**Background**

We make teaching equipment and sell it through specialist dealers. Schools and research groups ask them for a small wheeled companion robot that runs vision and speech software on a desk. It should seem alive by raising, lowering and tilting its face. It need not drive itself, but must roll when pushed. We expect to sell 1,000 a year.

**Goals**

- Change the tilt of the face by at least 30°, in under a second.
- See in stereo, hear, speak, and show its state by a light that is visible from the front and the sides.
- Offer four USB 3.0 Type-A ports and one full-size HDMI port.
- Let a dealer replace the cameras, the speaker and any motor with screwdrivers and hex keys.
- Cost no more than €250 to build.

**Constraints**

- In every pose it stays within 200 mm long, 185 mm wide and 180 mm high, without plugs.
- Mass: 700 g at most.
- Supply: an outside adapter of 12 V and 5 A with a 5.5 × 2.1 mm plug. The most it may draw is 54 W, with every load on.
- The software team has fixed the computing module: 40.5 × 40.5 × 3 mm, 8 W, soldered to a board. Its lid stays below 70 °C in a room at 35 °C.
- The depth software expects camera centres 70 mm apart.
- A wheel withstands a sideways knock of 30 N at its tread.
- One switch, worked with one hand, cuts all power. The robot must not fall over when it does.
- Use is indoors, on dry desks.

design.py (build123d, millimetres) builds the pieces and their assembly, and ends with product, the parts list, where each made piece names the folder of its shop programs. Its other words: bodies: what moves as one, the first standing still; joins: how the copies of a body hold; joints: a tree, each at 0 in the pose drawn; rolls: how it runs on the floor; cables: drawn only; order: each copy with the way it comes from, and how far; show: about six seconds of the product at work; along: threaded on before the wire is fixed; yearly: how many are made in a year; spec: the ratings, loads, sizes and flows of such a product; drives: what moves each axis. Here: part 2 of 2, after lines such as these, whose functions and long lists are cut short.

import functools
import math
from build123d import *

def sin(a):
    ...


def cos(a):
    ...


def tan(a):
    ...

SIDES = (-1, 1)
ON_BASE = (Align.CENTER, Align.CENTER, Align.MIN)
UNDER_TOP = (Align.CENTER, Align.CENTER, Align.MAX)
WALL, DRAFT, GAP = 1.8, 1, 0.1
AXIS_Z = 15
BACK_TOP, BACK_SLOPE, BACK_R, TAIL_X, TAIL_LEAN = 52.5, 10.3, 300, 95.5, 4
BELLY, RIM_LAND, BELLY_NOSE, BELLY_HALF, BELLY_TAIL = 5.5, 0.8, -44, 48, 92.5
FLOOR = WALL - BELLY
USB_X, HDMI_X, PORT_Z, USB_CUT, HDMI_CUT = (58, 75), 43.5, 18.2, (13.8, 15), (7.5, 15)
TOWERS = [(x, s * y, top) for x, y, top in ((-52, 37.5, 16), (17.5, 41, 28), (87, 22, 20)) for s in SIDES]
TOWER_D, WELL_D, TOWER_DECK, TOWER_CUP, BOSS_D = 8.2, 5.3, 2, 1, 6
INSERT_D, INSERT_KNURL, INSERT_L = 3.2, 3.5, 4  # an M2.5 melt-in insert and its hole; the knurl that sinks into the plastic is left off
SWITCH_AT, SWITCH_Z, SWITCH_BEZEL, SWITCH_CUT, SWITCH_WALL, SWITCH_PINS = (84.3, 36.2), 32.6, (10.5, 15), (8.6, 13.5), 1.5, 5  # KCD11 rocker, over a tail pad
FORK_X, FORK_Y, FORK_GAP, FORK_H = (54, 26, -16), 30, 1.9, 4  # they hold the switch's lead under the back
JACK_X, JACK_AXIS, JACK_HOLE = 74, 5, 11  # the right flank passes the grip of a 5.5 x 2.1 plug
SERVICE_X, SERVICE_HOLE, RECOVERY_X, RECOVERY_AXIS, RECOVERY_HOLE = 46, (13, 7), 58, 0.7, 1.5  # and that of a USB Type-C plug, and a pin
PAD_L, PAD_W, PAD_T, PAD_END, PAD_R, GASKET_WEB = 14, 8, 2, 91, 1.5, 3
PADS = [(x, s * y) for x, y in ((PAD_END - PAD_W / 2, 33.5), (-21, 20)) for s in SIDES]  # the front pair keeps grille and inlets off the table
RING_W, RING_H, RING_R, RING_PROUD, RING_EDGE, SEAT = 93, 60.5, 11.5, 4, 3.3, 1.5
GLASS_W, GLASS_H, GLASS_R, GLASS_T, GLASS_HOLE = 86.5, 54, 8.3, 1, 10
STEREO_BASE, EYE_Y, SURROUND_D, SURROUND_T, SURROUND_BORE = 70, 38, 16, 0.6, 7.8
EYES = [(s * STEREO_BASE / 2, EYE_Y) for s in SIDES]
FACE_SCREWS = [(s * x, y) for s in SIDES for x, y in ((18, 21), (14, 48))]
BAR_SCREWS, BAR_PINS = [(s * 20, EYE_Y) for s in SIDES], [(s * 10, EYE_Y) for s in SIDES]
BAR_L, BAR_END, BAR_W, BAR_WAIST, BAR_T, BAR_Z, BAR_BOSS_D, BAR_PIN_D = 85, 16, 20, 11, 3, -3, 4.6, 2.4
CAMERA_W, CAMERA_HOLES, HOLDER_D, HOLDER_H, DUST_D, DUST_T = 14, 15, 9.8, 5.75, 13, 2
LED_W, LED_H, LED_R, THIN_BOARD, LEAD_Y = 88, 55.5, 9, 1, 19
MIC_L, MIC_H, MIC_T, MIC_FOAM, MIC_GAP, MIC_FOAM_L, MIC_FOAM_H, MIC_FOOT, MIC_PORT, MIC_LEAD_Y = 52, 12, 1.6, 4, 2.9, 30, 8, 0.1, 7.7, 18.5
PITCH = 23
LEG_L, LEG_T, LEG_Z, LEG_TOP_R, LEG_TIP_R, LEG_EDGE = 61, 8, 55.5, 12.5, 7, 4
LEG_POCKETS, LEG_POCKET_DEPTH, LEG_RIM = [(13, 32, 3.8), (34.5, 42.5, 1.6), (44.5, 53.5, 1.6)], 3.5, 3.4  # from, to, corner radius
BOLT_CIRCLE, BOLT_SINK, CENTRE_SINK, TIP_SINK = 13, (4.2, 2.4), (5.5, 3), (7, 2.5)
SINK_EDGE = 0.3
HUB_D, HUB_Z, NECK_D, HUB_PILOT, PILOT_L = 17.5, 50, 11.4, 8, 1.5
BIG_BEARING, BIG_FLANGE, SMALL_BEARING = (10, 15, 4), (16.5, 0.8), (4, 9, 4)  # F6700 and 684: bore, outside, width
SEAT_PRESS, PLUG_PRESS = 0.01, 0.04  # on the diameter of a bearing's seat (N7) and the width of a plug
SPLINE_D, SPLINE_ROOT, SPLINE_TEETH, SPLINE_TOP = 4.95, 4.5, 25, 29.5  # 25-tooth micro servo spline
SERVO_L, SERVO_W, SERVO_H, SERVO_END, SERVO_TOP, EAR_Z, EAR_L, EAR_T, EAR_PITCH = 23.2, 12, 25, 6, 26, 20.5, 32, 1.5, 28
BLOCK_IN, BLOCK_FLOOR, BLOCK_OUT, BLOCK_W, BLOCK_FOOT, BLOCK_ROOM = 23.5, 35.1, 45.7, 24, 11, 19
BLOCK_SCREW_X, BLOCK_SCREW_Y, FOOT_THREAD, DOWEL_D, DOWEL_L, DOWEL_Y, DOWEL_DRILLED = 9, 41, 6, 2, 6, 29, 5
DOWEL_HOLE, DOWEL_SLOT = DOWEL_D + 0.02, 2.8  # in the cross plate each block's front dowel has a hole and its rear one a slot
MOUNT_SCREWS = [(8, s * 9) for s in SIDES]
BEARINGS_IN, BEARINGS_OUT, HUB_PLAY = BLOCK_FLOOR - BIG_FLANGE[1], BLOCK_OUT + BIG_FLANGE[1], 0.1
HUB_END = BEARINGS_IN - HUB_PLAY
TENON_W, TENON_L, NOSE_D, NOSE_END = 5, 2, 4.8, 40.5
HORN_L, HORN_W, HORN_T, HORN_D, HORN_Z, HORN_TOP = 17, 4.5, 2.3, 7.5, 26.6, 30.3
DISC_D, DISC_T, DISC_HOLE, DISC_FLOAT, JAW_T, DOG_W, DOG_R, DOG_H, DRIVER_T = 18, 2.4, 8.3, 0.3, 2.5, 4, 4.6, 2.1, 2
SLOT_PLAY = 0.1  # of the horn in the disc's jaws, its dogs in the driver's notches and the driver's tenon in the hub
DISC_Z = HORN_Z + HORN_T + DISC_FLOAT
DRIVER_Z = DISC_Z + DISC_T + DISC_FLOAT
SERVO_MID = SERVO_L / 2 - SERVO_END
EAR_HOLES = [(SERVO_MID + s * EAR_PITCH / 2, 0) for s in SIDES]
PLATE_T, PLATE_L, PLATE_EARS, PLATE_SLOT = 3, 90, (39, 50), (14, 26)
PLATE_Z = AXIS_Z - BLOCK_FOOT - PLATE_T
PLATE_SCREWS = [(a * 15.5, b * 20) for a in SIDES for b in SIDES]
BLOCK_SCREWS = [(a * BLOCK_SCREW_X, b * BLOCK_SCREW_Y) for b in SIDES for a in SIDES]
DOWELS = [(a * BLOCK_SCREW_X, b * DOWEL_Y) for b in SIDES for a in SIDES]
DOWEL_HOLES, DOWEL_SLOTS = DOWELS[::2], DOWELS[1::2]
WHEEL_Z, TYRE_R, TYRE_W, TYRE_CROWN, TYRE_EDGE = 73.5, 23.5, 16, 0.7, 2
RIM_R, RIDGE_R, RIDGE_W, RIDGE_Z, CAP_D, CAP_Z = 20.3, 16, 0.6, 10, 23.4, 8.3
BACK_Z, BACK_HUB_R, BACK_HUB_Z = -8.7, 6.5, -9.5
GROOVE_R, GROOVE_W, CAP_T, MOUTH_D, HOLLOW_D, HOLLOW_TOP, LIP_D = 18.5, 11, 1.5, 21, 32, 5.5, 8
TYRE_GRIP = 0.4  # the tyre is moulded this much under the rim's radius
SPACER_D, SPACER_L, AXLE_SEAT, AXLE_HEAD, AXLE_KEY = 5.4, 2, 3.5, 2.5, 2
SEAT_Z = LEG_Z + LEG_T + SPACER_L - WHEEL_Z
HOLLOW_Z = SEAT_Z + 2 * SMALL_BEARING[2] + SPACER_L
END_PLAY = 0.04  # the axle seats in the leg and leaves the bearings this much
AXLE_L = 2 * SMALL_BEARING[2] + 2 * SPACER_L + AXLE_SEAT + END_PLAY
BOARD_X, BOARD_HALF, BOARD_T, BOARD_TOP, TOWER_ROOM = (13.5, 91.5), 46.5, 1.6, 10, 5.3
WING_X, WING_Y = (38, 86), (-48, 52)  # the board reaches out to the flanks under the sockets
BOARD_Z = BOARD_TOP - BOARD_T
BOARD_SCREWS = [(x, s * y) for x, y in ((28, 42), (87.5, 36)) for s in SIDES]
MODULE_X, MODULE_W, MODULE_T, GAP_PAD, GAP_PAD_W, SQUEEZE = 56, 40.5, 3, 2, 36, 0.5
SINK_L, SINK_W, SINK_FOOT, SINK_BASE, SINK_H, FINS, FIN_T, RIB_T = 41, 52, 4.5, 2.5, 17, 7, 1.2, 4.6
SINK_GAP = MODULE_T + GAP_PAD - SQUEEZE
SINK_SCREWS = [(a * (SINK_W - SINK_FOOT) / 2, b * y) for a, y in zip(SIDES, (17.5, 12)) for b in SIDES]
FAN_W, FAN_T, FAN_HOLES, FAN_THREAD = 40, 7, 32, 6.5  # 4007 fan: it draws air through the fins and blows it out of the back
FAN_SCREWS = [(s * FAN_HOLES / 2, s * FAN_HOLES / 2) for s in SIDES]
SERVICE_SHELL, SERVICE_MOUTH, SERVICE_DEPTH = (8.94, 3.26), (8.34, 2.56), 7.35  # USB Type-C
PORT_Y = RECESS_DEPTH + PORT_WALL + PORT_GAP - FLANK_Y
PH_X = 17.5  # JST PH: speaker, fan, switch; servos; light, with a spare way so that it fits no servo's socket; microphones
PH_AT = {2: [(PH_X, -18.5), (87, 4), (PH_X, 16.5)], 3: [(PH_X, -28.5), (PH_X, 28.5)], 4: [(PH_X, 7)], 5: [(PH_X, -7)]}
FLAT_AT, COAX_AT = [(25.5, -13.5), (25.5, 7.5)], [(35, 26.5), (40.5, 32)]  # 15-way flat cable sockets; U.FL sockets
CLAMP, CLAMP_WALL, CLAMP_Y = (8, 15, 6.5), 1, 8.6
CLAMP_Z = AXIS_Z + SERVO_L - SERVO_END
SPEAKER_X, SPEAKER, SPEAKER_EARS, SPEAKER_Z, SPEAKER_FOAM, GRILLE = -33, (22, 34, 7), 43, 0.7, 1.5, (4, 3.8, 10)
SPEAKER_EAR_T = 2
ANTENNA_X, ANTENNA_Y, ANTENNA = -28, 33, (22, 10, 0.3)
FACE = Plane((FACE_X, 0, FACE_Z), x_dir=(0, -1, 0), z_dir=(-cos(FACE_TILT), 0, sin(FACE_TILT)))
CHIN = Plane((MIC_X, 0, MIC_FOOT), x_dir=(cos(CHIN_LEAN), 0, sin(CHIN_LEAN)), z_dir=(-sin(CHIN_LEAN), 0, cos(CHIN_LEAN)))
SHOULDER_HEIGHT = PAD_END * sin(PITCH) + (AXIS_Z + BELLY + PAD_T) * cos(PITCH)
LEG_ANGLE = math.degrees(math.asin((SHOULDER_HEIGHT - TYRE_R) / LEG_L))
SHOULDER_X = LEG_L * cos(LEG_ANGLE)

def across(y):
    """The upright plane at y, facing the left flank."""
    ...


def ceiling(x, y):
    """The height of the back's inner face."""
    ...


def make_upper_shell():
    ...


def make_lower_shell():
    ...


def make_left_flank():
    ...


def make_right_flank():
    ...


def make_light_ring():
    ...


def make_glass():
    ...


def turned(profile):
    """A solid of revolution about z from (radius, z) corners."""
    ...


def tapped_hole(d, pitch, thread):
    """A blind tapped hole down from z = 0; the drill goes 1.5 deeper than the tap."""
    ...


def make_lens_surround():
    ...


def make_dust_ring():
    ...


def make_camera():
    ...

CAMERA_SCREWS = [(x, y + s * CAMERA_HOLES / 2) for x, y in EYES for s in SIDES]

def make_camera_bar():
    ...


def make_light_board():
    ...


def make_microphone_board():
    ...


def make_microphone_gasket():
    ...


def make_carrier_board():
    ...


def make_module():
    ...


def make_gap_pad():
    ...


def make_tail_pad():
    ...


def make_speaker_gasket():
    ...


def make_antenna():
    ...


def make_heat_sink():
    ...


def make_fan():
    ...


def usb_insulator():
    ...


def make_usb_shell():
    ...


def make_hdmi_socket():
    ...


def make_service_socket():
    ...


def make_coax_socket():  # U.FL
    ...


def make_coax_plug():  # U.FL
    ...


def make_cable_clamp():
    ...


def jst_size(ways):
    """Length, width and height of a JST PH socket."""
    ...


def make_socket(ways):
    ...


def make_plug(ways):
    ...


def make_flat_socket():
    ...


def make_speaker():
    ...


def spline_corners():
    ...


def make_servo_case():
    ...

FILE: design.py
def make_servo_output():
    with BuildPart() as part:
        with Locations((0, 0, SERVO_TOP)):
            Cylinder(3, 5.95, align=UNDER_TOP)
        with BuildSketch(Plane.XY.offset(SERVO_TOP)):
            Polygon(*spline_corners(), align=None)
        extrude(amount=SPLINE_TOP - SERVO_TOP)
        with Locations((0, 0, SPLINE_TOP)):
            Hole(1.25, 6)
    return part.part


def round_corners(circles):
    """A convex outline round circles (x, y, radius), listed counter-clockwise."""
    normals = []
    for (ax, ay, ar), (bx, by, br) in zip(circles, circles[1:] + circles[:1]):
        normals.append(math.degrees(math.atan2(by - ay, bx - ax) - math.acos((ar - br) / math.hypot(bx - ax, by - ay))))
    with BuildSketch() as outline:
        with BuildLine():
            for k, (x, y, r) in enumerate(circles):
                nx, ny, nr = circles[(k + 1) % len(circles)]
                corner = CenterArc((x, y), r, normals[k - 1], (normals[k] - normals[k - 1]) % 360)
                Line(corner @ 1, (nx + nr * cos(normals[k]), ny + nr * sin(normals[k])))
        make_face()
    return outline.sketch


def make_horn():
    with BuildPart() as part:
        with BuildSketch(Plane.XY.offset(HORN_Z)):
            RectangleRounded(HORN_L, HORN_W, 1)
        extrude(amount=HORN_T)
        with Locations((0, 0, HORN_Z)):
            Cylinder(HORN_D / 2, HORN_TOP - HORN_Z, align=ON_BASE)
        with BuildSketch(Plane.XY.offset(HORN_Z)):
            Polygon(*spline_corners(), align=None)
        extrude(amount=SPLINE_TOP - HORN_Z, mode=Mode.SUBTRACT)
        with Locations((0, 0, HORN_TOP)):
            Hole(1.35)
    return part.part


def make_coupling_disc():
    """Its jaws slide along the horn's arms, and its dogs square to these in the driver's notches."""
    with BuildPart() as part:
        with BuildSketch(Plane.XY.offset(DISC_Z)):
            Circle(DISC_D / 2)
        extrude(amount=DISC_T, taper=DRAFT)
        with BuildSketch(Plane.XY.offset(DISC_Z)):
            Circle(DISC_D / 2 - 0.2)
            Rectangle(DISC_D, HORN_W + 2 * JAW_T, mode=Mode.INTERSECT)
            Rectangle(DISC_D, HORN_W + SLOT_PLAY, mode=Mode.SUBTRACT)
            Rectangle(DISC_HOLE - 0.5, DISC_D, mode=Mode.SUBTRACT)
        extrude(amount=-HORN_T)
        with BuildSketch(Plane.XY.offset(DISC_Z + DISC_T)):
            Circle(DISC_D / 2 - 0.2)
            Rectangle(DOG_W, DISC_D, mode=Mode.INTERSECT)
            Rectangle(DISC_D, 2 * DOG_R, mode=Mode.SUBTRACT)
        extrude(amount=DOG_H)
        with Locations((0, 0, DISC_Z)):
            Cylinder(DISC_HOLE / 2, DISC_T, align=ON_BASE, mode=Mode.SUBTRACT)
    return part.part


TENON_D, NOTCH_W, NOTCH_R, DRIVER_RELIEF = BIG_BEARING[0] - 0.1, DOG_W + SLOT_PLAY, DOG_R - 1, (5.5, 0.6)


def make_hub_driver():
    with BuildPart() as part:
        with BuildSketch(Plane.XY.offset(DRIVER_Z)):
            Circle(DISC_D / 2)
        extrude(amount=DRIVER_T)
        with Locations((0, 0, DRIVER_Z)):
            Cylinder(NECK_D / 2, HUB_END - DRIVER_Z, align=ON_BASE)
        with BuildSketch(Plane.XY.offset(HUB_END)):
            Circle(TENON_D / 2)
            Rectangle(TENON_D, TENON_W - SLOT_PLAY, mode=Mode.INTERSECT)
        extrude(amount=TENON_L)
        with Locations((0, 0, HUB_END)):
            Cylinder(NOSE_D / 2, NOSE_END - HUB_END, align=ON_BASE)
        chamfer(part.edges().sort_by(Axis.Z)[-1], 0.4)
        with BuildSketch(Plane.XY.offset(DRIVER_Z)):
            with GridLocations(0, DISC_D + 2 * NOTCH_R, 1, 2):
                RectangleRounded(NOTCH_W, DISC_D, 1.25)
        extrude(amount=HUB_END - DRIVER_Z, mode=Mode.SUBTRACT)
        with Locations((0, 0, DRIVER_Z)):
            Cylinder(DRIVER_RELIEF[0] / 2, DRIVER_RELIEF[1], align=ON_BASE, mode=Mode.SUBTRACT)
            Cylinder(1.25, NOSE_END - DRIVER_Z, align=ON_BASE, mode=Mode.SUBTRACT)
    return part.part


def servo_plate_outline():
    with BuildSketch() as plan:
        add(round_corners([(-8.7, -10, 2), (10, -10, 2), (20.5, -5.5, 3), (20.5, 5.5, 3), (10, 10, 2), (-8.7, 10, 2)]))
        with Locations((SERVO_MID, 0)):
            RectangleRounded(SERVO_L + 0.3, SERVO_W + 0.3, 1.6, mode=Mode.SUBTRACT)
    return plan.sketch


def make_servo_plate():
    with BuildPart() as part:
        extrude(servo_plate_outline(), BLOCK_IN - EAR_Z)
        with Locations(*EAR_HOLES):
            Hole(1)
        with Locations(*MOUNT_SCREWS):
            Hole(1.35)
    return part.part


BLOCK_CORNERS = [(a * (BLOCK_FOOT - 1), b * (BLOCK_W / 2 - 1), 1) for a, b in ((-1, -1), (1, -1), (1, 1), (-1, 1))]
BLOCK_SEAT, SERVO_SLOT = BIG_BEARING[1] - SEAT_PRESS, (SERVO_W + 0.6, SERVO_TOP + 0.3 - BLOCK_IN)  # width and depth


def make_shoulder_block():
    with BuildPart() as part:
        with BuildSketch(Plane.XY.offset(BLOCK_IN)):
            add(round_corners(BLOCK_CORNERS))
        extrude(amount=BLOCK_OUT - BLOCK_IN)
        add(turned([(0, BLOCK_IN), (BLOCK_ROOM / 2, BLOCK_IN), (BLOCK_ROOM / 2, BLOCK_FLOOR), (BLOCK_SEAT / 2 + 0.3, BLOCK_FLOOR), (BLOCK_SEAT / 2, BLOCK_FLOOR + 0.3),
                    (BLOCK_SEAT / 2, BLOCK_OUT - 0.3), (BLOCK_SEAT / 2 + 0.3, BLOCK_OUT), (0, BLOCK_OUT)]), mode=Mode.SUBTRACT)
        with Locations((0, 0, BLOCK_IN)):
            Box(BLOCK_W, *SERVO_SLOT, align=(Align.MIN, Align.CENTER, Align.MIN), mode=Mode.SUBTRACT)
        with Locations(*[Plane((x, y, BLOCK_IN), z_dir=(0, 0, -1)) for x, y in MOUNT_SCREWS]):
            add(tapped_hole(2.5, 0.45, FOOT_THREAD), mode=Mode.SUBTRACT)
        with Locations(*[Plane((-BLOCK_FOOT, s * BLOCK_SCREW_X, BLOCK_SCREW_Y), z_dir=(-1, 0, 0)) for s in SIDES]):
            add(tapped_hole(2.5, 0.45, FOOT_THREAD), mode=Mode.SUBTRACT)
        with Locations(*[Plane((-BLOCK_FOOT, s * BLOCK_SCREW_X, DOWEL_Y), z_dir=(-1, 0, 0)) for s in SIDES]):
            add(turned([(0, 0), (DOWEL_D / 2 - 0.01, 0), (DOWEL_D / 2 - 0.01, 0.4 - DOWEL_DRILLED), (0, -DOWEL_DRILLED)]), mode=Mode.SUBTRACT)
    return part.part


def make_dowel():
    with BuildPart() as part:
        Cylinder(DOWEL_D / 2, DOWEL_L, align=ON_BASE)
        chamfer(part.edges().filter_by(GeomType.CIRCLE), 0.2)
    return part.part


def plate_outline():
    with BuildSketch() as plan:
        Rectangle(BLOCK_W + 2, PLATE_L)
        Rectangle(*PLATE_EARS)
        fillet(plan.vertices(), 2.5)
        RectangleRounded(*PLATE_SLOT, 4, mode=Mode.SUBTRACT)
    return plan.sketch


def make_cross_plate():
    with BuildPart() as part:
        extrude(plate_outline(), PLATE_T)
        with Locations(*PLATE_SCREWS, *BLOCK_SCREWS):
            Hole(1.35)
        with Locations(*DOWEL_HOLES):
            Hole(DOWEL_HOLE / 2)
        with BuildSketch():
            with Locations(*DOWEL_SLOTS):
                SlotOverall(DOWEL_SLOT, DOWEL_HOLE)
        extrude(amount=PLATE_T, mode=Mode.SUBTRACT)
    return part.part


BOLTS = [(BOLT_CIRCLE / 2 * cos(a), BOLT_CIRCLE / 2 * sin(a)) for a in range(0, 360, 90)]
JOURNAL_R, PILOT_R, SLOT_L, NOSE_HOLE = BIG_BEARING[0] / 2 - 0.005, HUB_PILOT / 2 - 0.02, TENON_L + 0.2, (NOSE_D + 0.1, NOSE_END + 0.5)
HUB_INNER = [(JOURNAL_R - 0.4, HUB_END), (JOURNAL_R, HUB_END + 0.4), (JOURNAL_R, BEARINGS_OUT), (NECK_D / 2, BEARINGS_OUT), (NECK_D / 2, HUB_Z), (HUB_D / 2 - 0.3, HUB_Z), (HUB_D / 2, HUB_Z + 0.3)]
HUB_OUTER = [(PILOT_R - 0.3, LEG_Z + PILOT_L), (PILOT_R, LEG_Z + PILOT_L - 0.3), (PILOT_R, LEG_Z), (HUB_D / 2 - 0.3, LEG_Z), (HUB_D / 2, LEG_Z - 0.3)]


def make_hub():
    with BuildPart() as part:
        add(turned([(1.4, HUB_END), *HUB_INNER, *HUB_OUTER[::-1], (1.4, LEG_Z + PILOT_L)]))
        with Locations((0, 0, HUB_END)):
            Cylinder(NOSE_HOLE[0] / 2, NOSE_HOLE[1] - HUB_END, align=ON_BASE, mode=Mode.SUBTRACT)
            Box(HUB_D, TENON_W, SLOT_L, align=ON_BASE, mode=Mode.SUBTRACT)
        chamfer(part.edges().filter_by(Axis.X).group_by(Axis.Z)[0], 0.3)
        with Locations(*[(x, y, HUB_Z) for x, y in BOLTS]):
            Cylinder(1, LEG_Z - HUB_Z, align=ON_BASE, mode=Mode.SUBTRACT)
    return part.part


LEG_ENDS = [(0, 0, LEG_TOP_R), (LEG_L, 0, LEG_TIP_R)]
OUTER_MOUTHS = [(0, 0, CENTRE_SINK[0]), *[(x, y, BOLT_SINK[0]) for x, y in BOLTS], (LEG_L, 0, SMALL_BEARING[0])]
INNER_MOUTHS = [(0, 0, HUB_PILOT), (LEG_L, 0, TIP_SINK[0])]


def leg_pocket(start, end, r):
    """Corner circles of a pocket whose sides follow the leg's."""
    def half(x):
        return LEG_TOP_R + (LEG_TIP_R - LEG_TOP_R) * x / LEG_L - LEG_RIM - r

    return [(start + r, -half(start + r), r), (end - r, -half(end - r), r), (end - r, half(end - r), r), (start + r, half(start + r), r)]


def make_leg():
    with BuildPart() as part:
        extrude(round_corners(LEG_ENDS), LEG_T)
        fillet(part.faces().sort_by(Axis.Z)[-1].edges(), LEG_EDGE)
        chamfer(part.faces().sort_by(Axis.Z)[0].edges(), 0.3)
        for pocket in LEG_POCKETS:
            extrude(round_corners(leg_pocket(*pocket)), LEG_POCKET_DEPTH, mode=Mode.SUBTRACT)
        Cylinder(HUB_PILOT / 2, PILOT_L + 0.3, align=ON_BASE, mode=Mode.SUBTRACT)
        with Locations((0, 0, LEG_T)):
            CounterBoreHole(1.4, CENTRE_SINK[0] / 2, CENTRE_SINK[1])
            with Locations(*BOLTS):
                CounterBoreHole(1.1, BOLT_SINK[0] / 2, BOLT_SINK[1])
            with Locations((LEG_L, 0)):
                CounterBoreHole(1.4, SMALL_BEARING[0] / 2, AXLE_SEAT)
        with Locations((LEG_L, 0, 0)):
            Cylinder(TIP_SINK[0] / 2, TIP_SINK[1], align=ON_BASE, mode=Mode.SUBTRACT)
        for face, mouths in ((Plane.XY.offset(LEG_T), OUTER_MOUTHS), (Plane((0, 0, 0), x_dir=(1, 0, 0), z_dir=(0, 0, -1)), INNER_MOUTHS)):
            for x, y, d in mouths:
                with Locations(face), Locations((x, y)):
                    Cone(d / 2 - SINK_EDGE, d / 2 + 3 * SINK_EDGE, 4 * SINK_EDGE, mode=Mode.SUBTRACT)
    return part.part


RIM_FRONT = [(RIDGE_R + RIDGE_W / 2, RIDGE_Z), (RIM_R, TYRE_W / 2), (RIM_R, GROOVE_W / 2)]
RIM_BACK = [(BACK_HUB_R, BACK_HUB_Z), (BACK_HUB_R + 1.5, BACK_Z - 0.3), (RIDGE_R, BACK_Z), (RIDGE_R + 0.3, BACK_Z + 0.3), (RIM_R, 0.5 - TYRE_W / 2), (RIM_R, -GROOVE_W / 2)]
RIM_BORE = [(RIDGE_R - RIDGE_W / 2, RIDGE_Z), (CAP_D / 2, CAP_Z - 0.2), (CAP_D / 2, CAP_Z - CAP_T), (MOUTH_D / 2, CAP_Z - CAP_T), (MOUTH_D / 2, HOLLOW_TOP)]
SEAT_R = (SMALL_BEARING[1] - SEAT_PRESS) / 2
RIM_SEAT = [(SEAT_R + 0.3, HOLLOW_Z), (SEAT_R, HOLLOW_Z - 0.3), (SEAT_R, HOLLOW_Z - SMALL_BEARING[2]), (LIP_D / 2, HOLLOW_Z - SMALL_BEARING[2])]
RIM_BACK_SEAT = [(SEAT_R + 0.3, BACK_HUB_Z), (SEAT_R, BACK_HUB_Z + 0.3), (SEAT_R, SEAT_Z + SMALL_BEARING[2]), (LIP_D / 2, SEAT_Z + SMALL_BEARING[2])]


def make_rim():
    hollow = [(HOLLOW_D / 2, HOLLOW_TOP), (HOLLOW_D / 2, HOLLOW_Z)]
    groove = [(GROOVE_R, -GROOVE_W / 2), (GROOVE_R, GROOVE_W / 2)]
    return turned(RIM_BORE + hollow + RIM_SEAT + RIM_BACK_SEAT[::-1] + RIM_BACK + groove + RIM_FRONT[::-1])


CAP_R = CAP_D / 2 - 0.03
CAP_OUTSIDE = [(CAP_R - 0.2, CAP_T), (CAP_R, CAP_T - 0.2), (CAP_R, 0.3), (CAP_R - 0.3, 0)]


def make_cap():
    return turned([(0, CAP_T), *CAP_OUTSIDE, (0, 0)])


def make_tyre():
    half, rib_half, bead, foot = TYRE_W / 2, GROOVE_W / 2, RIM_R - TYRE_GRIP, GROOVE_R - TYRE_GRIP
    with BuildPart() as part:
        with BuildSketch(Plane.XZ) as section:
            with BuildLine():
                Polyline((TYRE_R - TYRE_CROWN, half), (bead, half), (bead, rib_half), (foot, rib_half), (foot, -rib_half), (bead, -rib_half), (bead, -half), (TYRE_R - TYRE_CROWN, -half))
                ThreePointArc((TYRE_R - TYRE_CROWN, -half), (TYRE_R, 0), (TYRE_R - TYRE_CROWN, half))
            make_face()
            fillet(section.vertices().group_by(Axis.X)[-1], TYRE_EDGE)
        revolve(axis=Axis.Z)
    return part.part


AXLE_R = SMALL_BEARING[0] / 2 - 0.005  # g6
AXLE_OUTSIDE = [(AXLE_R - 0.3, -AXLE_L), (AXLE_R, 0.3 - AXLE_L), (AXLE_R, 0), (SPACER_D / 2, 0), (SPACER_D / 2, AXLE_HEAD - 0.3), (SPACER_D / 2 - 0.3, AXLE_HEAD)]
AXLE_THREAD, AXLE_DRILLED, KEY_DEPTH, KEY_PILOT, KEY_DRILLED, KEY_MOUTH = 7, 8.5, 1.8, 2.05, 4.2, 2.5  # the pilot takes the broach's chips


def make_axle():
    with BuildPart() as part:
        add(turned([(0, -AXLE_L), *AXLE_OUTSIDE, (0, AXLE_HEAD)]))
        with Locations(Plane((0, 0, -AXLE_L), z_dir=(0, 0, -1))):
            add(tapped_hole(2.5, 0.45, AXLE_THREAD), mode=Mode.SUBTRACT)
        with BuildSketch(Plane.XY.offset(AXLE_HEAD)):
            RegularPolygon(AXLE_KEY / 2, 6, major_radius=False)
        extrude(amount=-KEY_DEPTH, mode=Mode.SUBTRACT)
        with Locations((0, 0, AXLE_HEAD)):
            add(turned([(0, 0), (KEY_MOUTH / 2, 0), (KEY_PILOT / 2, (KEY_PILOT - KEY_MOUTH) / 2), (KEY_PILOT / 2, 0.4 - KEY_DRILLED), (0, -KEY_DRILLED)]), mode=Mode.SUBTRACT)
    return part.part


def ring(bore, outside, width):
    with BuildPart() as part:
        Cylinder(outside / 2, width, align=ON_BASE)
        Hole(bore / 2)
    return part.part


def make_spacer():
    return ring(SMALL_BEARING[0] + 0.1, SPACER_D, SPACER_L)


def make_inner_ring(bore, outside, width):
    land, mid = (bore + 0.32 * (outside - bore)) / 2, width / 2
    return turned([(bore / 2, 0), (land, 0), (land, mid - 0.6), (land - 0.3, mid - 0.6), (land - 0.3, mid + 0.6), (land, mid + 0.6), (land, width), (bore / 2, width)])


def make_outer_ring(bore, outside, width, flange=None):
    shield, land = (bore + 0.32 * (outside - bore)) / 2 + 0.04, outside / 2 - 0.14 * (outside - bore)
    balls = [(shield, width / 2 + 0.56), (shield - 0.3, width / 2 + 0.56), (shield - 0.3, width / 2 - 0.56), (shield, width / 2 - 0.56)]
    rim = [(outside / 2, width - flange[1]), (flange[0] / 2, width - flange[1]), (flange[0] / 2, width)] if flange else [(outside / 2, width)]
    return turned([(outside / 2, 0), *rim, (land, width), (land, width - 0.3), (shield, width - 0.3), *balls, (shield, 0.3), (land, 0.3), (land, 0)])


def make_screw(d, length, head_d, head_h, socket=False, point=0.0):
    with BuildPart() as part:
        tip = point or d / 8
        add(turned([(0, -length), (0.2 if point else d / 2 - tip, -length), (d / 2, tip - length), (d / 2, 0), (head_d / 2, 0),
                    (head_d / 2, head_h * (0.9 if socket else 0.45)), (head_d * (0.46 if socket else 0.3), head_h), (0, head_h)]))
        with BuildSketch(Plane.XY.offset(head_h)):
            if socket:
                RegularPolygon(0.375 * d, 6, major_radius=False)
            else:
                Rectangle(d, d / 4)
                Rectangle(d / 4, d)
        extrude(amount=-0.55 * head_h, mode=Mode.SUBTRACT)
    return part.part


def make_insert():
    return turned([(1.25, 0), (INSERT_D / 2, 0), (INSERT_D / 2, -INSERT_L), (1.25, -INSERT_L)])


def make_switch():
    width, length = (side - 0.2 for side in SWITCH_CUT)
    with BuildPart() as part:
        Box(*SWITCH_BEZEL, 1.5, align=ON_BASE)
        Box(width, length - 2.6, 9, align=UNDER_TOP)
        with Locations((0, 0, -9)), GridLocations(0, SWITCH_PINS, 1, 2):
            Box(3.7, 0.5, 5, align=UNDER_TOP)
        with BuildSketch(Plane.YZ):
            Polygon((-5.5, 1.5), (5.5, 1.5), (5.5, 4.2), (0, 2.5), (-5.5, 2.5), align=None)
        extrude(amount=3.3, both=True)
        with BuildSketch(Plane.YZ):
            end = length / 2
            Polygon((end - 1.4, -9), (end, -9), (end + 0.5, -SWITCH_WALL - 0.4), (end + 0.5, -SWITCH_WALL), (end, -SWITCH_WALL), (end, -0.4), (end - 0.6, -0.4), (end - 0.6, -8), (end - 1.4, -8), align=None)
            mirror(about=Plane.YZ)
        extrude(amount=2.5, both=True)
    return part.part


def make_jack():  # DC 5.5 x 2.1
    with BuildPart() as part:
        Box(10, 2 * JACK_AXIS, 13, align=UNDER_TOP)
        with BuildSketch():
            Circle(2.85)
            Circle(1, mode=Mode.SUBTRACT)
        extrude(amount=-9.5, mode=Mode.SUBTRACT)
    return part.part


# Where the pieces stand: the housing rests on its tail pads, the legs reach down to the wheels.
BODY = Pos(SHOULDER_X, 0, SHOULDER_HEIGHT) * Rot(0, PITCH, 0) * Pos(0, 0, -AXIS_Z)
HEAD = BODY * FACE.location
SHOULDERS = [BODY * Plane((0, 0, AXIS_Z), x_dir=(0, 0, 1), z_dir=(0, s, 0)).location for s in SIDES]
LEGS = [Plane((SHOULDER_X, 0, SHOULDER_HEIGHT), x_dir=(-cos(LEG_ANGLE), 0, -sin(LEG_ANGLE)), z_dir=(0, s, 0)).location for s in SIDES]
WHEELS = [leg * Pos(LEG_L, 0, WHEEL_Z) for leg in LEGS]
MICS = BODY * Plane(CHIN.origin, x_dir=(0, 1, 0), z_dir=CHIN.x_dir).location
SINK = BODY * Pos(MODULE_X, 0, BOARD_TOP)
FLIP = Rot(180, 0, 0)


def port(x):
    return BODY * across(PORT_Y).location * Pos(x, PORT_Z)


def inlet(x, height):
    return BODY * Plane((x, WING_Y[1], BOARD_TOP + height), x_dir=(-1, 0, 0), z_dir=(0, 1, 0)).location


def on_board(spot):
    return BODY * Pos(*spot, BOARD_TOP)


if __name__ == "__main__":
    insert, block, servo_case, servo_output, hub, leg = make_insert(), make_shoulder_block(), make_servo_case(), make_servo_output(), make_hub(), make_leg()
    rim, tyre, cap, axle, spacer = make_rim(), make_tyre(), make_cap(), make_axle(), make_spacer()
    servo_plate, horn, disc, driver, dowel = make_servo_plate(), make_horn(), make_coupling_disc(), make_hub_driver(), make_dowel()
    big_inner, big_outer = make_inner_ring(*BIG_BEARING), make_outer_ring(*BIG_BEARING, BIG_FLANGE)
    small_inner, small_outer = make_inner_ring(*SMALL_BEARING), make_outer_ring(*SMALL_BEARING)
    tail_pad, clamp, coax_socket, coax_plug = make_tail_pad(), make_cable_clamp(), make_coax_socket(), make_coax_plug()
    camera, surround, dust_ring, antenna = make_camera(), make_lens_surround(), make_dust_ring(), make_antenna()
    usb_shell, usb_tongues, flat_socket = make_usb_shell(), usb_insulator(), make_flat_socket()
    sockets, plugs = {n: make_socket(n) for n in PH_AT}, {n: make_plug(n) for n in PH_AT}
    pan5, pan6, pan8, pan12, pan25 = (make_screw(2.5, length, 5, 2.1) for length in (5, 6, 8, 12, 25))
    cap4, cap5, cap10 = (make_screw(2, length, 3.8, 2, socket=True) for length in (4, 5, 10))
    button5 = make_screw(2.5, 5, 4.7, 1.4, socket=True)
    tapping6, tapping8 = (make_screw(2.2, length, 4.2, 1.83, point=1.76) for length in (6.5, 8))
    shoulder_seats = [Pos(0, 0, BEARINGS_IN + BIG_BEARING[2]) * FLIP, Pos(0, 0, BEARINGS_OUT - BIG_BEARING[2])]
    bearing_seats = [wheel * Pos(0, 0, SEAT_Z + k * (SMALL_BEARING[2] + SPACER_L)) for wheel in WHEELS for k in (0, 1)]
    assembly = Compound(children=[
        BODY * make_lower_shell(),  # Lower shell-1
        BODY * make_upper_shell(),  # Upper shell-1
        BODY * make_left_flank(),  # Left flank-1
        BODY * make_right_flank(),  # Right flank-1
        *[BODY * Pos(x, y, -BELLY - PAD_T) * tail_pad for x, y in PADS],  # Tail pad
        *[BODY * Pos(x, y, top) * FLIP * insert for x, y, top in TOWERS],  # Insert
        *[BODY * Pos(x, y, PLATE_Z) * insert for x, y in PLATE_SCREWS],  # Insert
        *[BODY * Pos(x, y, BOARD_Z) * insert for x, y in BOARD_SCREWS],  # Insert
        *[HEAD * Pos(x, y, -SEAT) * FLIP * insert for x, y in FACE_SCREWS],  # Insert
        *[BODY * Pos(x, y, top - TOWER_DECK) * FLIP * pan6 for x, y, top in TOWERS],  # Housing screw
        HEAD * make_light_ring(),  # Light ring-1
        HEAD * Pos(0, 0, RING_PROUD - GLASS_T) * make_glass(),  # Face glass-1
        *[HEAD * Pos(x, y, RING_PROUD) * surround for x, y in EYES],  # Lens surround
        HEAD * Pos(0, 0, -SEAT) * make_light_board(),  # Light board-1
        *[HEAD * Pos(x, y, -SEAT - WALL) * FLIP * pan5 for x, y in FACE_SCREWS],  # Face screw
        HEAD * Pos(0, 0, BAR_Z - BAR_T) * make_camera_bar(),  # Camera bar-1
        *[HEAD * Pos(x, y, BAR_Z - BAR_T) * FLIP * tapping8 for x, y in BAR_SCREWS],  # Bar screw
        *[HEAD * Pos(x, y, BAR_Z - BAR_T) * camera for x, y in EYES],  # Camera
        *[HEAD * Pos(x, y, BAR_Z - BAR_T - 1) * FLIP * cap4 for x, y in CAMERA_SCREWS],  # Camera screw
        *[HEAD * Pos(x, y, BAR_Z - BAR_T + HOLDER_H) * dust_ring for x, y in EYES],  # Dust ring
        MICS * make_microphone_board(),  # Microphone board-1
        MICS * Pos(0, MIC_PORT, -MIC_FOAM) * make_microphone_gasket(),  # Microphone gasket-1
        BODY * Pos(*SWITCH_AT, SWITCH_Z) * make_switch(),  # Power switch-1
        BODY * Pos(SPEAKER_X, 0, SPEAKER_Z) * make_speaker(),  # Speaker-1

        BODY * Pos(SPEAKER_X, 0, SPEAKER_Z - SPEAKER_FOAM) * make_speaker_gasket(),  # Speaker gasket-1
        *[BODY * Pos(SPEAKER_X, s * SPEAKER_EARS / 2, SPEAKER_Z + SPEAKER_EAR_T) * tapping6 for s in SIDES],  # Speaker screw
        *[BODY * Pos(ANTENNA_X, s * ANTENNA_Y, FLOOR) * antenna for s in SIDES],  # Antenna
        BODY * Pos(0, 0, BOARD_Z) * make_carrier_board(),  # Carrier board-1
        *[on_board(spot) * pan6 for spot in BOARD_SCREWS],  # Board screw
        SINK * make_module(),  # Computing module-1
        SINK * Pos(0, 0, SINK_GAP - GAP_PAD) * make_gap_pad(),  # Gap pad-1
        SINK * make_heat_sink(),  # Heat sink-1
        *[SINK * Pos(x, y, -BOARD_T) * FLIP * pan6 for x, y in SINK_SCREWS],  # Sink screw
        SINK * Pos(0, 0, SINK_H) * make_fan(),  # Fan-1
        *[SINK * Pos(x, y, SINK_H + FAN_T) * pan12 for x, y in FAN_SCREWS],  # Fan screw
        *[port(x) * usb_shell for x in USB_X],  # USB socket
        *[port(x) * usb_tongues for x in USB_X],  # USB insulator
        port(HDMI_X) * make_hdmi_socket(),  # HDMI socket-1
        *[on_board(spot) * flat_socket for spot in FLAT_AT],  # Camera socket
        *[on_board(spot) * sockets[2] for spot in PH_AT[2]],  # Two way socket
        *[on_board(spot) * plugs[2] for spot in PH_AT[2]],  # Two way plug
        *[on_board(spot) * sockets[3] for spot in PH_AT[3]],  # Three way socket
        *[on_board(spot) * plugs[3] for spot in PH_AT[3]],  # Three way plug
        on_board(PH_AT[4][0]) * sockets[4],  # Four way socket-1
        on_board(PH_AT[4][0]) * plugs[4],  # Four way plug-1
        on_board(PH_AT[5][0]) * sockets[5],  # Five way socket-1
        on_board(PH_AT[5][0]) * plugs[5],  # Five way plug-1
        inlet(JACK_X, JACK_AXIS) * make_jack(),  # Power jack-1
        inlet(SERVICE_X, SERVICE_SHELL[1] / 2) * make_service_socket(),  # Service socket-1
        *[on_board(spot) * coax_socket for spot in COAX_AT],  # Antenna socket
        *[on_board(spot) * coax_plug for spot in COAX_AT],  # Antenna plug
        *[BODY * Pos(0, s * CLAMP_Y, CLAMP_Z) * clamp for s in SIDES],  # Cable clamp
        BODY * Pos(0, 0, PLATE_Z) * make_cross_plate(),  # Cross plate-1
        *[BODY * Pos(x, y, PLATE_Z + PLATE_T) * pan6 for x, y in PLATE_SCREWS],  # Plate screw
        *[BODY * Pos(x, y, PLATE_Z) * FLIP * pan8 for x, y in BLOCK_SCREWS],  # Block screw
        *[BODY * Pos(x, y, PLATE_Z + PLATE_T - DOWEL_L / 2) * dowel for x, y in DOWELS],  # Dowel
        *[at * block for at in SHOULDERS],  # Shoulder block
        *[at * Pos(0, 0, EAR_Z) * servo_plate for at in SHOULDERS],  # Servo plate
        *[at * Pos(x, y, EAR_Z) * FLIP * pan8 for at in SHOULDERS for x, y in MOUNT_SCREWS],  # Mount screw
        *[at * servo_case for at in SHOULDERS],  # Servo case
        *[at * Pos(x, y, EAR_Z - EAR_T) * FLIP * cap5 for at in SHOULDERS for x, y in EAR_HOLES],  # Servo screw
        *[at * seat * big_outer for at in SHOULDERS for seat in shoulder_seats],  # Shoulder bearing outer ring
        *[at * seat * big_inner for at in LEGS for seat in shoulder_seats],  # Shoulder bearing inner ring
        *[at * servo_output for at in LEGS],  # Servo output
        *[at * horn for at in LEGS],  # Horn
        *[at * Pos(0, 0, HORN_TOP) * button5 for at in LEGS],  # Horn screw
        *[at * disc for at in LEGS],  # Coupling disc
        *[at * driver for at in LEGS],  # Hub driver
        *[at * hub for at in LEGS],  # Hub
        *[at * Pos(0, 0, LEG_Z) * leg for at in LEGS],  # Leg
        *[at * Pos(x, y, LEG_Z + LEG_T - BOLT_SINK[1]) * cap10 for at in LEGS for x, y in BOLTS],  # Leg screw
        *[at * Pos(0, 0, LEG_Z + LEG_T - CENTRE_SINK[1]) * pan25 for at in LEGS],  # Centre screw
        *[at * Pos(LEG_L, 0, LEG_Z + TIP_SINK[1]) * FLIP * pan8 for at in LEGS],  # Axle screw
        *[at * Pos(0, 0, HOLLOW_Z + END_PLAY) * axle for at in WHEELS],  # Axle
        *[at * Pos(0, 0, -SPACER_L) * spacer for at in bearing_seats],  # Spacer
        *[at * small_inner for at in bearing_seats],  # Wheel bearing inner ring
        *[at * small_outer for at in bearing_seats],  # Wheel bearing outer ring
        *[at * rim for at in WHEELS],  # Rim
        *[at * tyre for at in WHEELS],  # Tyre
        *[at * Pos(0, 0, CAP_Z - CAP_T) * cap for at in WHEELS],  # Wheel cap
    ])


def point(frame, *p):
    return [round(v, 3) for v in (frame * Pos(*p)).position]


def way(frame, *d):
    return [round(v, 5) for v in ((frame * Pos(*d)).position - frame.position).normalized()]


def copies(name, *numbers):
    return [f"{name}-{n}" for n in (numbers if len(numbers) > 1 else range(1, numbers[0] + 1))]


def put(names, direction=None, travel=30):
    step = {"put": [names] if isinstance(names, str) else names}
    return {**step, "from": direction, "travel": travel} if direction else step


def made(folder, material, finish, **more):
    return {"folder": folder, "material": material, "finish": finish, **more}


def bought(name, material, finish, grams, **more):
    return {"bought": name, "material": material, "finish": finish, "grams": grams, **more}


def lead(d, finish, *stations):
    """A cable in the housing through (x, y, z, direction) stations."""
    return {"d": d, "finish": finish, "through": [["body", point(BODY, *s[:3]), way(BODY, *s[3])] for s in stations]}


def wires(colours, apart, *stations):
    """Single wires side by side, apart at the first station and at the JST PH pitch at the last."""
    steps = [apart, *[WIRE_D + 0.1] * (len(stations) - 2), 2]
    return [lead(WIRE_D, f"{colour} rubber", *[(x, y + (k - (len(colours) - 1) / 2) * step, z, d) for (x, y, z, d), step in zip(stations, steps)]) for k, colour in enumerate(colours)]


def off(plane, *p):
    return tuple(plane.from_local_coords(p))


def into_plug(spot):
    return *spot, BOARD_TOP + jst_size(2)[2] + 1.5, (0, 0, -1)


def folds(*points):
    """A lead's slack, folded in the head: it runs down, toward the tail, up and toward the tail in turn."""
    ways = (0, 0, -1), (1, 0, 0), (0, 0, 1), (1, 0, 0)
    return [(*p, ways[k % len(ways)]) for k, p in enumerate(points)]


def clamped(y, height):
    """The way of a lead through a cable clamp, toward the tail."""
    return [(s * (CLAMP[0] / 2 + 1), y, CLAMP_Z + CLAMP_WALL + height, (1, 0, 0)) for s in SIDES]


UP, DOWN, OUT, IN = way(BODY, 0, 0, 1), way(BODY, 0, 0, -1), way(HEAD, 0, 0, 1), way(HEAD, 0, 0, -1)
INWARD = tuple(-FACE.z_dir)
NAMES, WIRE_D = ("left", "right"), 0.9
ALUMINIUM, PLASTIC = "aluminium 6061-T6", "PC-ABS"
SERVO = "bus servo STS3032 class, 6 V, metal gears, 12-bit magnetic encoder, 0.45 N m stall, 1.2 A"
USB, BIG, SMALL = "USB 3.0 Type-A stacked socket", "flanged ball bearing F6700ZZ 10x15x4", "ball bearing 684ZZ 4x9x4"
SHOULDER_RANGE = [-40, 95]  # from upright under the body to raised above the chin
SOCKETS = [("Two way", 3), ("Three way", 2), ("Four way", 1), ("Five way", 1), ("Antenna", 2)]
LOCKED = [("Centre", 1, "Hub driver"), ("Horn", 1, "Servo output"), ("Leg", 4, "Hub"), ("Axle", 1, "Axle"), ("Servo", 2, "Servo plate"), ("Mount", 2, "Shoulder block"), ("Block", 2, "Shoulder block")]
SOLDERED = ["Computing module-1", "HDMI socket-1", "Power jack-1", "Service socket-1", *copies("USB socket", 2), *copies("Camera socket", 2), *[c for name, n in SOCKETS for c in copies(f"{name} socket", n)]]


def shoulder_steps(n, s):
    outside, inside, a, b = [0, s, 0], [0, -s, 0], 2 * n - 1, 2 * n
    return [{"group": f"{NAMES[n - 1]} shoulder", "steps": [
        put(f"Shoulder block-{n}"), put(copies("Dowel", a, b), DOWN),
        *[put([f"Shoulder bearing outer ring-{k}", f"Shoulder bearing inner ring-{k}"], side) for k, side in ((a, inside), (b, outside))],
        put(f"Hub driver-{n}", inside), put(f"Coupling disc-{n}", inside),
        {"group": f"{NAMES[n - 1]} servo", "steps": [
            put(f"Servo plate-{n}"), put([f"Servo case-{n}", f"Servo output-{n}"], inside), put(copies("Servo screw", a, b), inside), put(f"Horn-{n}", outside), put(f"Horn screw-{n}", outside)]},
        put(f"@{NAMES[n - 1]} servo", inside), put(copies("Mount screw", a, b), inside)]},
        put(f"@{NAMES[n - 1]} shoulder", UP, 50)]


def leg_steps(n, s):
    outside, inside, a, b = [0, s, 0], [0, -s, 0], 2 * n - 1, 2 * n
    return [put(f"Hub-{n}", outside),
            {"group": f"{NAMES[n - 1]} leg", "steps": [
                put(f"Rim-{n}"), put([f"Wheel bearing outer ring-{a}", f"Wheel bearing inner ring-{a}"], inside), put(f"Spacer-{b}", outside),
                put([f"Wheel bearing outer ring-{b}", f"Wheel bearing inner ring-{b}"], outside), put(f"Tyre-{n}", inside), put(f"Axle-{n}", outside),
                put(f"Spacer-{a}", inside), put(f"Leg-{n}", inside), put(f"Axle screw-{n}", inside), put(f"Wheel cap-{n}", outside)]},
            put(f"@{NAMES[n - 1]} leg", outside), put([f"Centre screw-{n}", *copies("Leg screw", *range(4 * n - 3, 4 * n + 1))], outside)]


product = {
    "name": "Desktop companion robot on two rocker arms",
    "yearly": 1000,
    "pieces": {
        "Upper shell": made("upper_shell", PLASTIC, "#c9cccf paint"),
        "Lower shell": made("lower_shell", PLASTIC, "#666b74 plastic"),
        "Left flank": made("left_flank", PLASTIC, "#666b74 plastic"),
        "Right flank": made("right_flank", PLASTIC, "#666b74 plastic"),
        "Light ring": made("light_ring", "PC", "#16171a plastic"),  # a smoked, light-diffusing grade: black until it is lit
        "Lens surround": made("lens_surround", ALUMINIUM, "#55585c anodised aluminium"),
        "Camera bar": made("camera_bar", "aluminium 5052-H32", "aluminium"),
        "Dust ring": made("dust_ring", "foam", "black foam"),
        "Light board": made("light_board", "FR4", "white"),
        "Microphone board": made("microphone_board", "FR4", "green"),
        "Microphone gasket": made("microphone_gasket", "foam", "black foam"),
        "Speaker gasket": made("speaker_gasket", "foam", "black foam"),
        "Carrier board": made("carrier_board", "FR4", "green"),
        "Gap pad": made("gap_pad", "silicone", "blue rubber"),
        "Heat sink": made("heat_sink", "aluminium 6063-T6", "black anodised aluminium"),
        "Tail pad": made("tail_pad", "rubber", "black rubber"),
        "Cross plate": made("cross_plate", "aluminium 5052-H32", "aluminium"),
        "Shoulder block": made("shoulder_block", ALUMINIUM, "aluminium"),
        "Servo plate": made("servo_plate", "aluminium 5052-H32", "aluminium"),
        "Coupling disc": made("coupling_disc", "acetal (POM)", "white plastic"),
        "Hub driver": made("hub_driver", ALUMINIUM, "aluminium"),
        "Hub": made("hub", ALUMINIUM, "black anodised aluminium"),
        "Leg": made("leg", ALUMINIUM, "anodised aluminium"),
        "Axle": made("axle", "stainless steel 303", "stainless steel"),
        "Spacer": made("spacer", "stainless steel 303", "stainless steel"),
        "Rim": made("rim", ALUMINIUM, "anodised aluminium"),
        "Wheel cap": made("wheel_cap", ALUMINIUM, "anodised aluminium"),
        "Tyre": made("tyre", "silicone", "black rubber"),
        "Face glass": bought("cover glass 86.5 x 54 x 1, strengthened, back-printed, with adhesive frame", "glass", "#08090a paint", 11),  # the black is ink behind clear glass
        "Camera": bought("MIPI camera module 2 MP with M7 lens, 3.3 V 0.3 W", "PC", "black plastic", 3),
        "Computing module": bought("computing module 40.5 x 40.5, 8 cores, 10 TOPS, 32 GB eMMC, Wi-Fi, 5 V 8 W", "nickel silver", "nickel", 12),
        "Fan": bought("fan 4007, 5 V 0.6 W", "PBT-GF30", "black plastic", 9),
        "Speaker": bought("boxed speaker 34 x 22, 8 ohm 2 W", "ABS", "black plastic", 8),
        "Antenna": bought("adhesive flex antenna 2.4 and 5 GHz", "PET", "black plastic", 0.5),
        "USB socket": bought(USB, "nickel silver", "nickel", 4),
        "USB insulator": bought(USB, "PBT-GF30", "#1e8fe6 plastic", 2),
        "HDMI socket": bought("HDMI Type A socket, upright, with four shell legs", "nickel silver", "nickel", 4, inside="black plastic"),
        "Camera socket": bought("flat cable socket 15-way 1.0, upright", "PBT-GF30", "white plastic", 0.5),
        **{f"{name} {half}": bought(f"JST PH {ways}-way 2 A {half}", "PA6", "white plastic", 0.3) for name, ways in (("Two way", 2), ("Three way", 3), ("Four way", 4), ("Five way", 5)) for half in ("socket", "plug")},
        **{f"Antenna {half}": bought(f"U.FL coaxial {half}", "phosphor bronze", "gold", 0.05) for half in ("socket", "plug")},
        "Service socket": bought("USB Type-C socket, USB 2.0", "nickel silver", "nickel", 0.6, inside="black plastic"),
        "Power switch": bought("snap-in rocker switch KCD11, 3 A", "PA6", "black plastic", 2),
        "Power jack": bought("DC jack 5.5 x 2.1 for a board, 24 V 8 A", "PBT-GF30", "black plastic", 2.5),
        "Cable clamp": bought("adhesive flat cable clamp, 13 wide", "PA6", "white plastic", 0.4),
        "Horn": bought("servo horn, 25 teeth, two arms", ALUMINIUM, "aluminium", 0.6),
        "Servo case": bought(SERVO, ALUMINIUM, "black anodised aluminium", 19),
        "Servo output": bought(SERVO, "steel C45", "steel", 2, threads=[{"male": False, "d": 2.5, "pitch": 0.45, "from": [0, 0, SPLINE_TOP], "to": [0, 0, SPLINE_TOP - 6]}]),
        "Shoulder bearing outer ring": bought(BIG, "bearing steel 100Cr6", "steel", 1.4),
        "Shoulder bearing inner ring": bought(BIG, "bearing steel 100Cr6", "steel", 0.7),
        "Wheel bearing outer ring": bought(SMALL, "bearing steel 100Cr6", "steel", 0.7),
        "Wheel bearing inner ring": bought(SMALL, "bearing steel 100Cr6", "steel", 0.3),
        "Dowel": {"bought": "ISO2338 2x6"},
        "Insert": bought(f"heat-set insert M2.5, {INSERT_L} long, knurl {INSERT_KNURL}, for a hole of {INSERT_D}", "brass C360", "brass", 0.1,
                         threads=[{"male": False, "d": 2.5, "pitch": 0.45, "from": [0, 0, 0], "to": [0, 0, -INSERT_L]}]),
        **{f"{name} screw": {"bought": size} for size, names in {
            "ISO7045 M2.5x5": ("Face",), "ISO7045 M2.5x6": ("Housing", "Board", "Sink", "Plate"), "ISO7045 M2.5x8": ("Axle", "Block", "Mount"), "ISO7045 M2.5x12": ("Fan",),
            "ISO7045 M2.5x25": ("Centre",), "ISO7380 M2.5x5": ("Horn",), "ISO4762 M2x4": ("Camera",), "ISO4762 M2x5": ("Servo",), "ISO4762 M2x10": ("Leg",),
            "TAPPING 2.2x6.5": ("Speaker",), "TAPPING 2.2x8": ("Bar",)}.items() for name in names},
    },
    "bodies": {
        "body": ["Lower shell-1"],
        **{f"{side} leg": [*[f"{name}-{n}" for name in ("Leg", "Hub", "Hub driver", "Coupling disc", "Horn", "Horn screw", "Servo output", "Centre screw", "Axle screw", "Axle")],
                           *copies("Leg screw", *range(4 * n - 3, 4 * n + 1)),
                           *[c for name in ("Spacer", "Shoulder bearing inner ring", "Wheel bearing inner ring") for c in copies(name, 2 * n - 1, 2 * n)]] for n, side in enumerate(NAMES, 1)},
        **{f"{side} wheel": [f"Rim-{n}", f"Tyre-{n}", f"Wheel cap-{n}", *copies("Wheel bearing outer ring", 2 * n - 1, 2 * n)] for n, side in enumerate(NAMES, 1)},
    },
    "joins": [
        *[[f"Insert-{n}", host, "press"] for n, host in enumerate(["Upper shell-1"] * 6 + ["Lower shell-1"] * 8 + ["Light ring-1"] * 4, 1)],  # melted in on their knurls
        *[[c, "Lower shell-1", "glue"] for c in (*copies("Tail pad", 4), *copies("Antenna", 2))],  # these, the clamps, the gaskets and the glass are self-adhesive
        *[[f"Cable clamp-{n}", f"Servo case-{n}", "glue"] for n in (1, 2)],
        ["Speaker gasket-1", "Speaker-1", "glue"], ["Microphone gasket-1", "Microphone board-1", "glue"], ["Face glass-1", "Light ring-1", "glue"],
        *[[c, "Face glass-1", "glue"] for c in copies("Lens surround", 2)],
        ["Power switch-1", "Upper shell-1", "snap"], ["Gap pad-1", "Computing module-1", "glue"],  # the pad only clings, and the heat sink squeezes it
        *[[c, "Carrier board-1", "solder"] for c in SOLDERED],
        *[[f"{name} plug-{k}", f"{name} socket-{k}", "press"] for name, n in SOCKETS for k in range(1, n + 1)],  # keyed, and held by bumps and sprung contacts
        *[[f"{name}-{k}", f"Shoulder block-{(k + 1) // 2}", "press"] for name in ("Shoulder bearing outer ring", "Dowel") for k in (1, 2, 3, 4)],
        *[[f"Wheel bearing outer ring-{k}", f"Rim-{(k + 1) // 2}", "press"] for k in (1, 2, 3, 4)],
        *[[f"Tyre-{n}", f"Rim-{n}", "press"] for n in (1, 2)],  # stretched over the flange into the groove
        *[[f"Wheel cap-{n}", f"Rim-{n}", "glue"] for n in (1, 2)],  # a ring of tape: a suction cup lifts the cap off the axle's key socket
        *[[screw, f"{into}-{n}", "glue"] for n in (1, 2) for name, each, into in LOCKED
          for screw in [f"{name} screw-{each * n - k}" for k in range(each)]],  # medium thread locker, which a driver undoes
    ],
    "joints": [
        *[{"name": f"{side} shoulder", "type": "hinge", "on": "body", "moves": f"{side} leg", "at": point(at, 0, 0, BLOCK_OUT), "axis": [0, 1, 0], "range": SHOULDER_RANGE} for side, at in zip(NAMES, LEGS)],
        *[{"name": f"{side} wheel", "type": "hinge", "on": f"{side} leg", "moves": f"{side} wheel", "at": point(at, 0, 0, 0), "axis": [0, 1, 0]} for side, at in zip(NAMES, WHEELS)],
    ],
    "drives": [{"joint": f"{side} shoulder", "by": [f"Servo case-{n}", f"Servo output-{n}"], "rated": 0.15, "peak": 0.225, "speed": 180} for n, side in enumerate(NAMES, 1)],
    "rolls": {"along": [-1, 0, 0], "wheels": [[f"{side} wheel", f"Tyre-{n}"] for n, side in enumerate(NAMES, 1)]},
    # 12 V, 5 A: outside adapter, jack, 6.3 A fuse, then two MOSFETs back to back, which block a reversed supply and shut above 14 V. The rocker switch (also the stop: it cuts every rail) turns them on by its lead.
    # 5 V, 5 A: step-down converter on the carrier; module 1.6 A, light ring 0.85 A (light lead, three wires in a four-way plug), amplifier 0.3 A (speaker lead), fan 0.12 A (fan lead), HDMI socket (resettable fuse).
    # 5 V, 5 A for USB: a converter of its own, its limit set to 4 A +-10%; each of the four ports has 0.9 A behind its own resettable fuse, and 150 uF.
    # 6 V, 3 A: third converter, which the module switches off; each servo (1.2 A at stall, set to 0.6 A at most) has its driver and encoder inside, on a three-wire bus lead.
    # 3.3 V, 0.5 A: regulator on the carrier; both cameras (flat cables) and the four microphones (five-wire lead). Each antenna's coaxial lead plugs onto the carrier, beside the module.
    # The camera cables are flat, 11.5 wide at the camera and 16 at the carrier. All leads of the upper shell hang in loops in the head, ahead of the clamps, so that it can lie beside the base while they are plugged in
    "cables": [
        *[wire for k, s in enumerate(SIDES) for wire in wires(("black", "red", "white"), 1.2, (SERVO_W / 2, s * (SERVO_TOP - SERVO_H + 4), AXIS_Z + 12, (1, 0, 0)), (14, s * 15, 26, (0.5, s, 0)), into_plug(PH_AT[3][k]))],
        *[lead(0.3, "white plastic", (*off(FACE, -s * STEREO_BASE / 2, EYE_Y, BAR_Z - BAR_T - 3), INWARD), (-34, s * 33, 29, (0, -s * 0.2, -1)), (-26, s * 28, 14, (1, -s * 0.3, 0)), (-18, s * 23, 34, (0, -s * 0.2, 1)),
               (-25, s * 18, 55, (-1, -s * 0.3, 0)), (-33, s * 14, 48, (0, -s * 0.3, -1)), (-24, s * 10, 40, (1, -s * 0.2, -0.2)),
               *clamped(s * CLAMP_Y, 3.5), (22, FLAT_AT[k][1], 31, (0.6, 0, -1)), (*FLAT_AT[k], BOARD_TOP + 2, (0, 0, -1))) for k, s in enumerate(SIDES)],
        *wires(("red", "green", "black"), 2, (*off(FACE, 0, LEAD_Y, -SEAT), INWARD), *folds((-46, 0, 21), (-40, 1, 11), (-34, 2, 23), (-29, 3, 34), (-24, 3, 23), (-19, 4, 12), (-14, 5, 24)),
               *clamped(5, 1), (15, 6, 28, (0.4, 0, -1)), into_plug((PH_X, PH_AT[4][0][1] - 1))),
        lead(2, "black rubber", (*off(CHIN, MIC_T, MIC_LEAD_Y, MIC_H / 2), tuple(CHIN.x_dir)), (-46, 13, 14, (0.5, -1, 1)), (-40, -5, 32, (1, -0.5, 0.3)), (-29, -7, 22, (0.1, 0, -1)), (-21, -7, 12, (1, 0, 0)), (-13, -7, 24, (0, 0, 1)),
             *clamped(-7, 1.3), (15, -7, 28, (0.4, 0, -1)), into_plug(PH_AT[5][0])),
        *wires(("red", "black"), 1.2, (SPEAKER_X + SPEAKER[0] / 2, -12, SPEAKER_Z + 4, (1, 0, 0)), (-12, -12, 20, (0.1, 0, 1)), *clamped(-12, 1), (15, -17, 29, (0.4, -0.3, -1)), into_plug(PH_AT[2][0])),
        *wires(("red", "black"), 1.2, (MODULE_X + FAN_W / 2, PH_AT[2][1][1], BOARD_TOP + SINK_H + 2, (1, 0, 0)), (84, PH_AT[2][1][1], 26.5, (1, 0, -1)), into_plug(PH_AT[2][1])),
        *wires(("red", "black"), SWITCH_PINS, (SWITCH_AT[0] - 1.85, SWITCH_AT[1], SWITCH_Z - 12.5, (-1, 0, 0)), (72, 32, 27, (-1, -0.2, 1)), *[(x, FORK_Y, ceiling(x, FORK_Y) - 2, (-1, 0, tan(BACK_SLOPE))) for x in FORK_X],
               (-31, 26, 46, (-1, -0.4, -0.7)), *folds((-42, 19, 27), (-37, 16, 12), (-32, 14, 23), (-27, 12, 34), (-22, 10, 26), (-17, 9, 19), (-12, 9, 27)),
               *clamped(9, 1), (15, 15, 29, (0.4, 0.3, -1)), into_plug(PH_AT[2][2])),
        *[lead(0.8, "grey rubber", (ANTENNA_X + 9, s * ANTENNA_Y, FLOOR + ANTENNA[2], (0, 0, 1)), (-16, s * 24, 12, (0.3, -s, 0.5)), (-10.5, 12.5 + s * 0.6, 26, (0.1, 0, 1)), *clamped(12.5 + s * 0.6, 1),
               (16, 21 + s, 31, (1, 0.6, -0.6)), (x - 12, y - 1, 19, (0.5, 0.2, -1)), (x - 4, y, BOARD_TOP + 1.75, (1, 0, 0))) for s, (x, y) in zip(SIDES, COAX_AT)],
    ],
    "order": [
        put("Lower shell-1"), put(copies("Insert", *range(7, 15)), UP, 40), put(copies("Antenna", 2), UP, 40),
        {"group": "speaker", "steps": [put("Speaker-1"), put("Speaker gasket-1", DOWN)]}, put("@speaker", UP, 40), put(copies("Speaker screw", 2), UP, 40),
        {"group": "frame", "steps": [put("Cross plate-1"), *shoulder_steps(1, -1), *shoulder_steps(2, 1), put(copies("Block screw", 4), DOWN)]},
        put("@frame", UP, 50), put(copies("Plate screw", 4), UP, 50), put(copies("Cable clamp", 2), UP),
        {"group": "carrier", "steps": [
            put("Carrier board-1"), put([c for c in SOLDERED if "USB" not in c], UP), *[put([f"USB socket-{n}", f"USB insulator-{n}"], UP) for n in (1, 2)],
            put("Gap pad-1", UP), put("Heat sink-1", UP), put(copies("Sink screw", 4), DOWN), put("Fan-1", UP), put(copies("Fan screw", 2), UP)]},
        put("@carrier", UP, 50), put(copies("Board screw", 4), UP, 40),
        {"group": "top", "steps": [
            put("Upper shell-1"), put(copies("Insert", 6), DOWN, 40), put("Power switch-1", UP),
            {"group": "face", "steps": [
                put("Light ring-1"), put(copies("Insert", *range(15, 19)), IN), put("Face glass-1", OUT), put(copies("Lens surround", 2), OUT), put("Light board-1", IN), put(copies("Dust ring", 2), IN),
                put("Camera bar-1", IN), put(copies("Bar screw", 2), IN), put(copies("Camera", 2), IN), put(copies("Camera screw", 4), IN)]},
            put("@face", OUT), put(copies("Face screw", 4), IN, 15),
            {"group": "microphones", "steps": [put("Microphone board-1"), put("Microphone gasket-1", way(MICS, 0, 0, -1))]}, put("@microphones", way(MICS, 0, -1, 0))]},
        put([c for name, n in SOCKETS for c in copies(f"{name} plug", n)], UP, 40),  # the flat cables go in with them, and the leads into the clamps
        *[{"put": [f"{name} flank-1"], "path": [[2.5 * v for v in UP], [0, 30 * s, 0]]} for name, s in zip(("Left", "Right"), SIDES)],
        put("@top", UP, 70), put(copies("Housing screw", 6), DOWN, 45), put(copies("Tail pad", 4), DOWN),
        *leg_steps(1, -1), *leg_steps(2, 1),
    ],
    # On a table the body sinks onto its four pads as the arms rise and rears up as they come down, and the free wheels roll only then or when it is pushed
    "show": [
        {"light": True, "seconds": 0.4},
        {"move": {"left shoulder": 60, "right shoulder": 60}, "seconds": 1.2},
        {"move": {"left shoulder": 90, "right shoulder": 60}, "seconds": 0.8},
        {"move": {"left shoulder": 60, "right shoulder": 90}, "seconds": 0.8},
        {"move": {"left shoulder": 60, "right shoulder": 60}, "seconds": 0.8},  # level again before the body rears: one arm can't hold it
        {"move": {"left shoulder": 0, "right shoulder": 0}, "seconds": 1.6},
        {"move": {"roll": 80}, "seconds": 1.2},
    ],
    "spec": {"grams": 625, "volts": 12, "watts": 51, "loads": [{"on": "Tyre-1", "newtons": 30, "way": [0, 1, 0]}]},
}
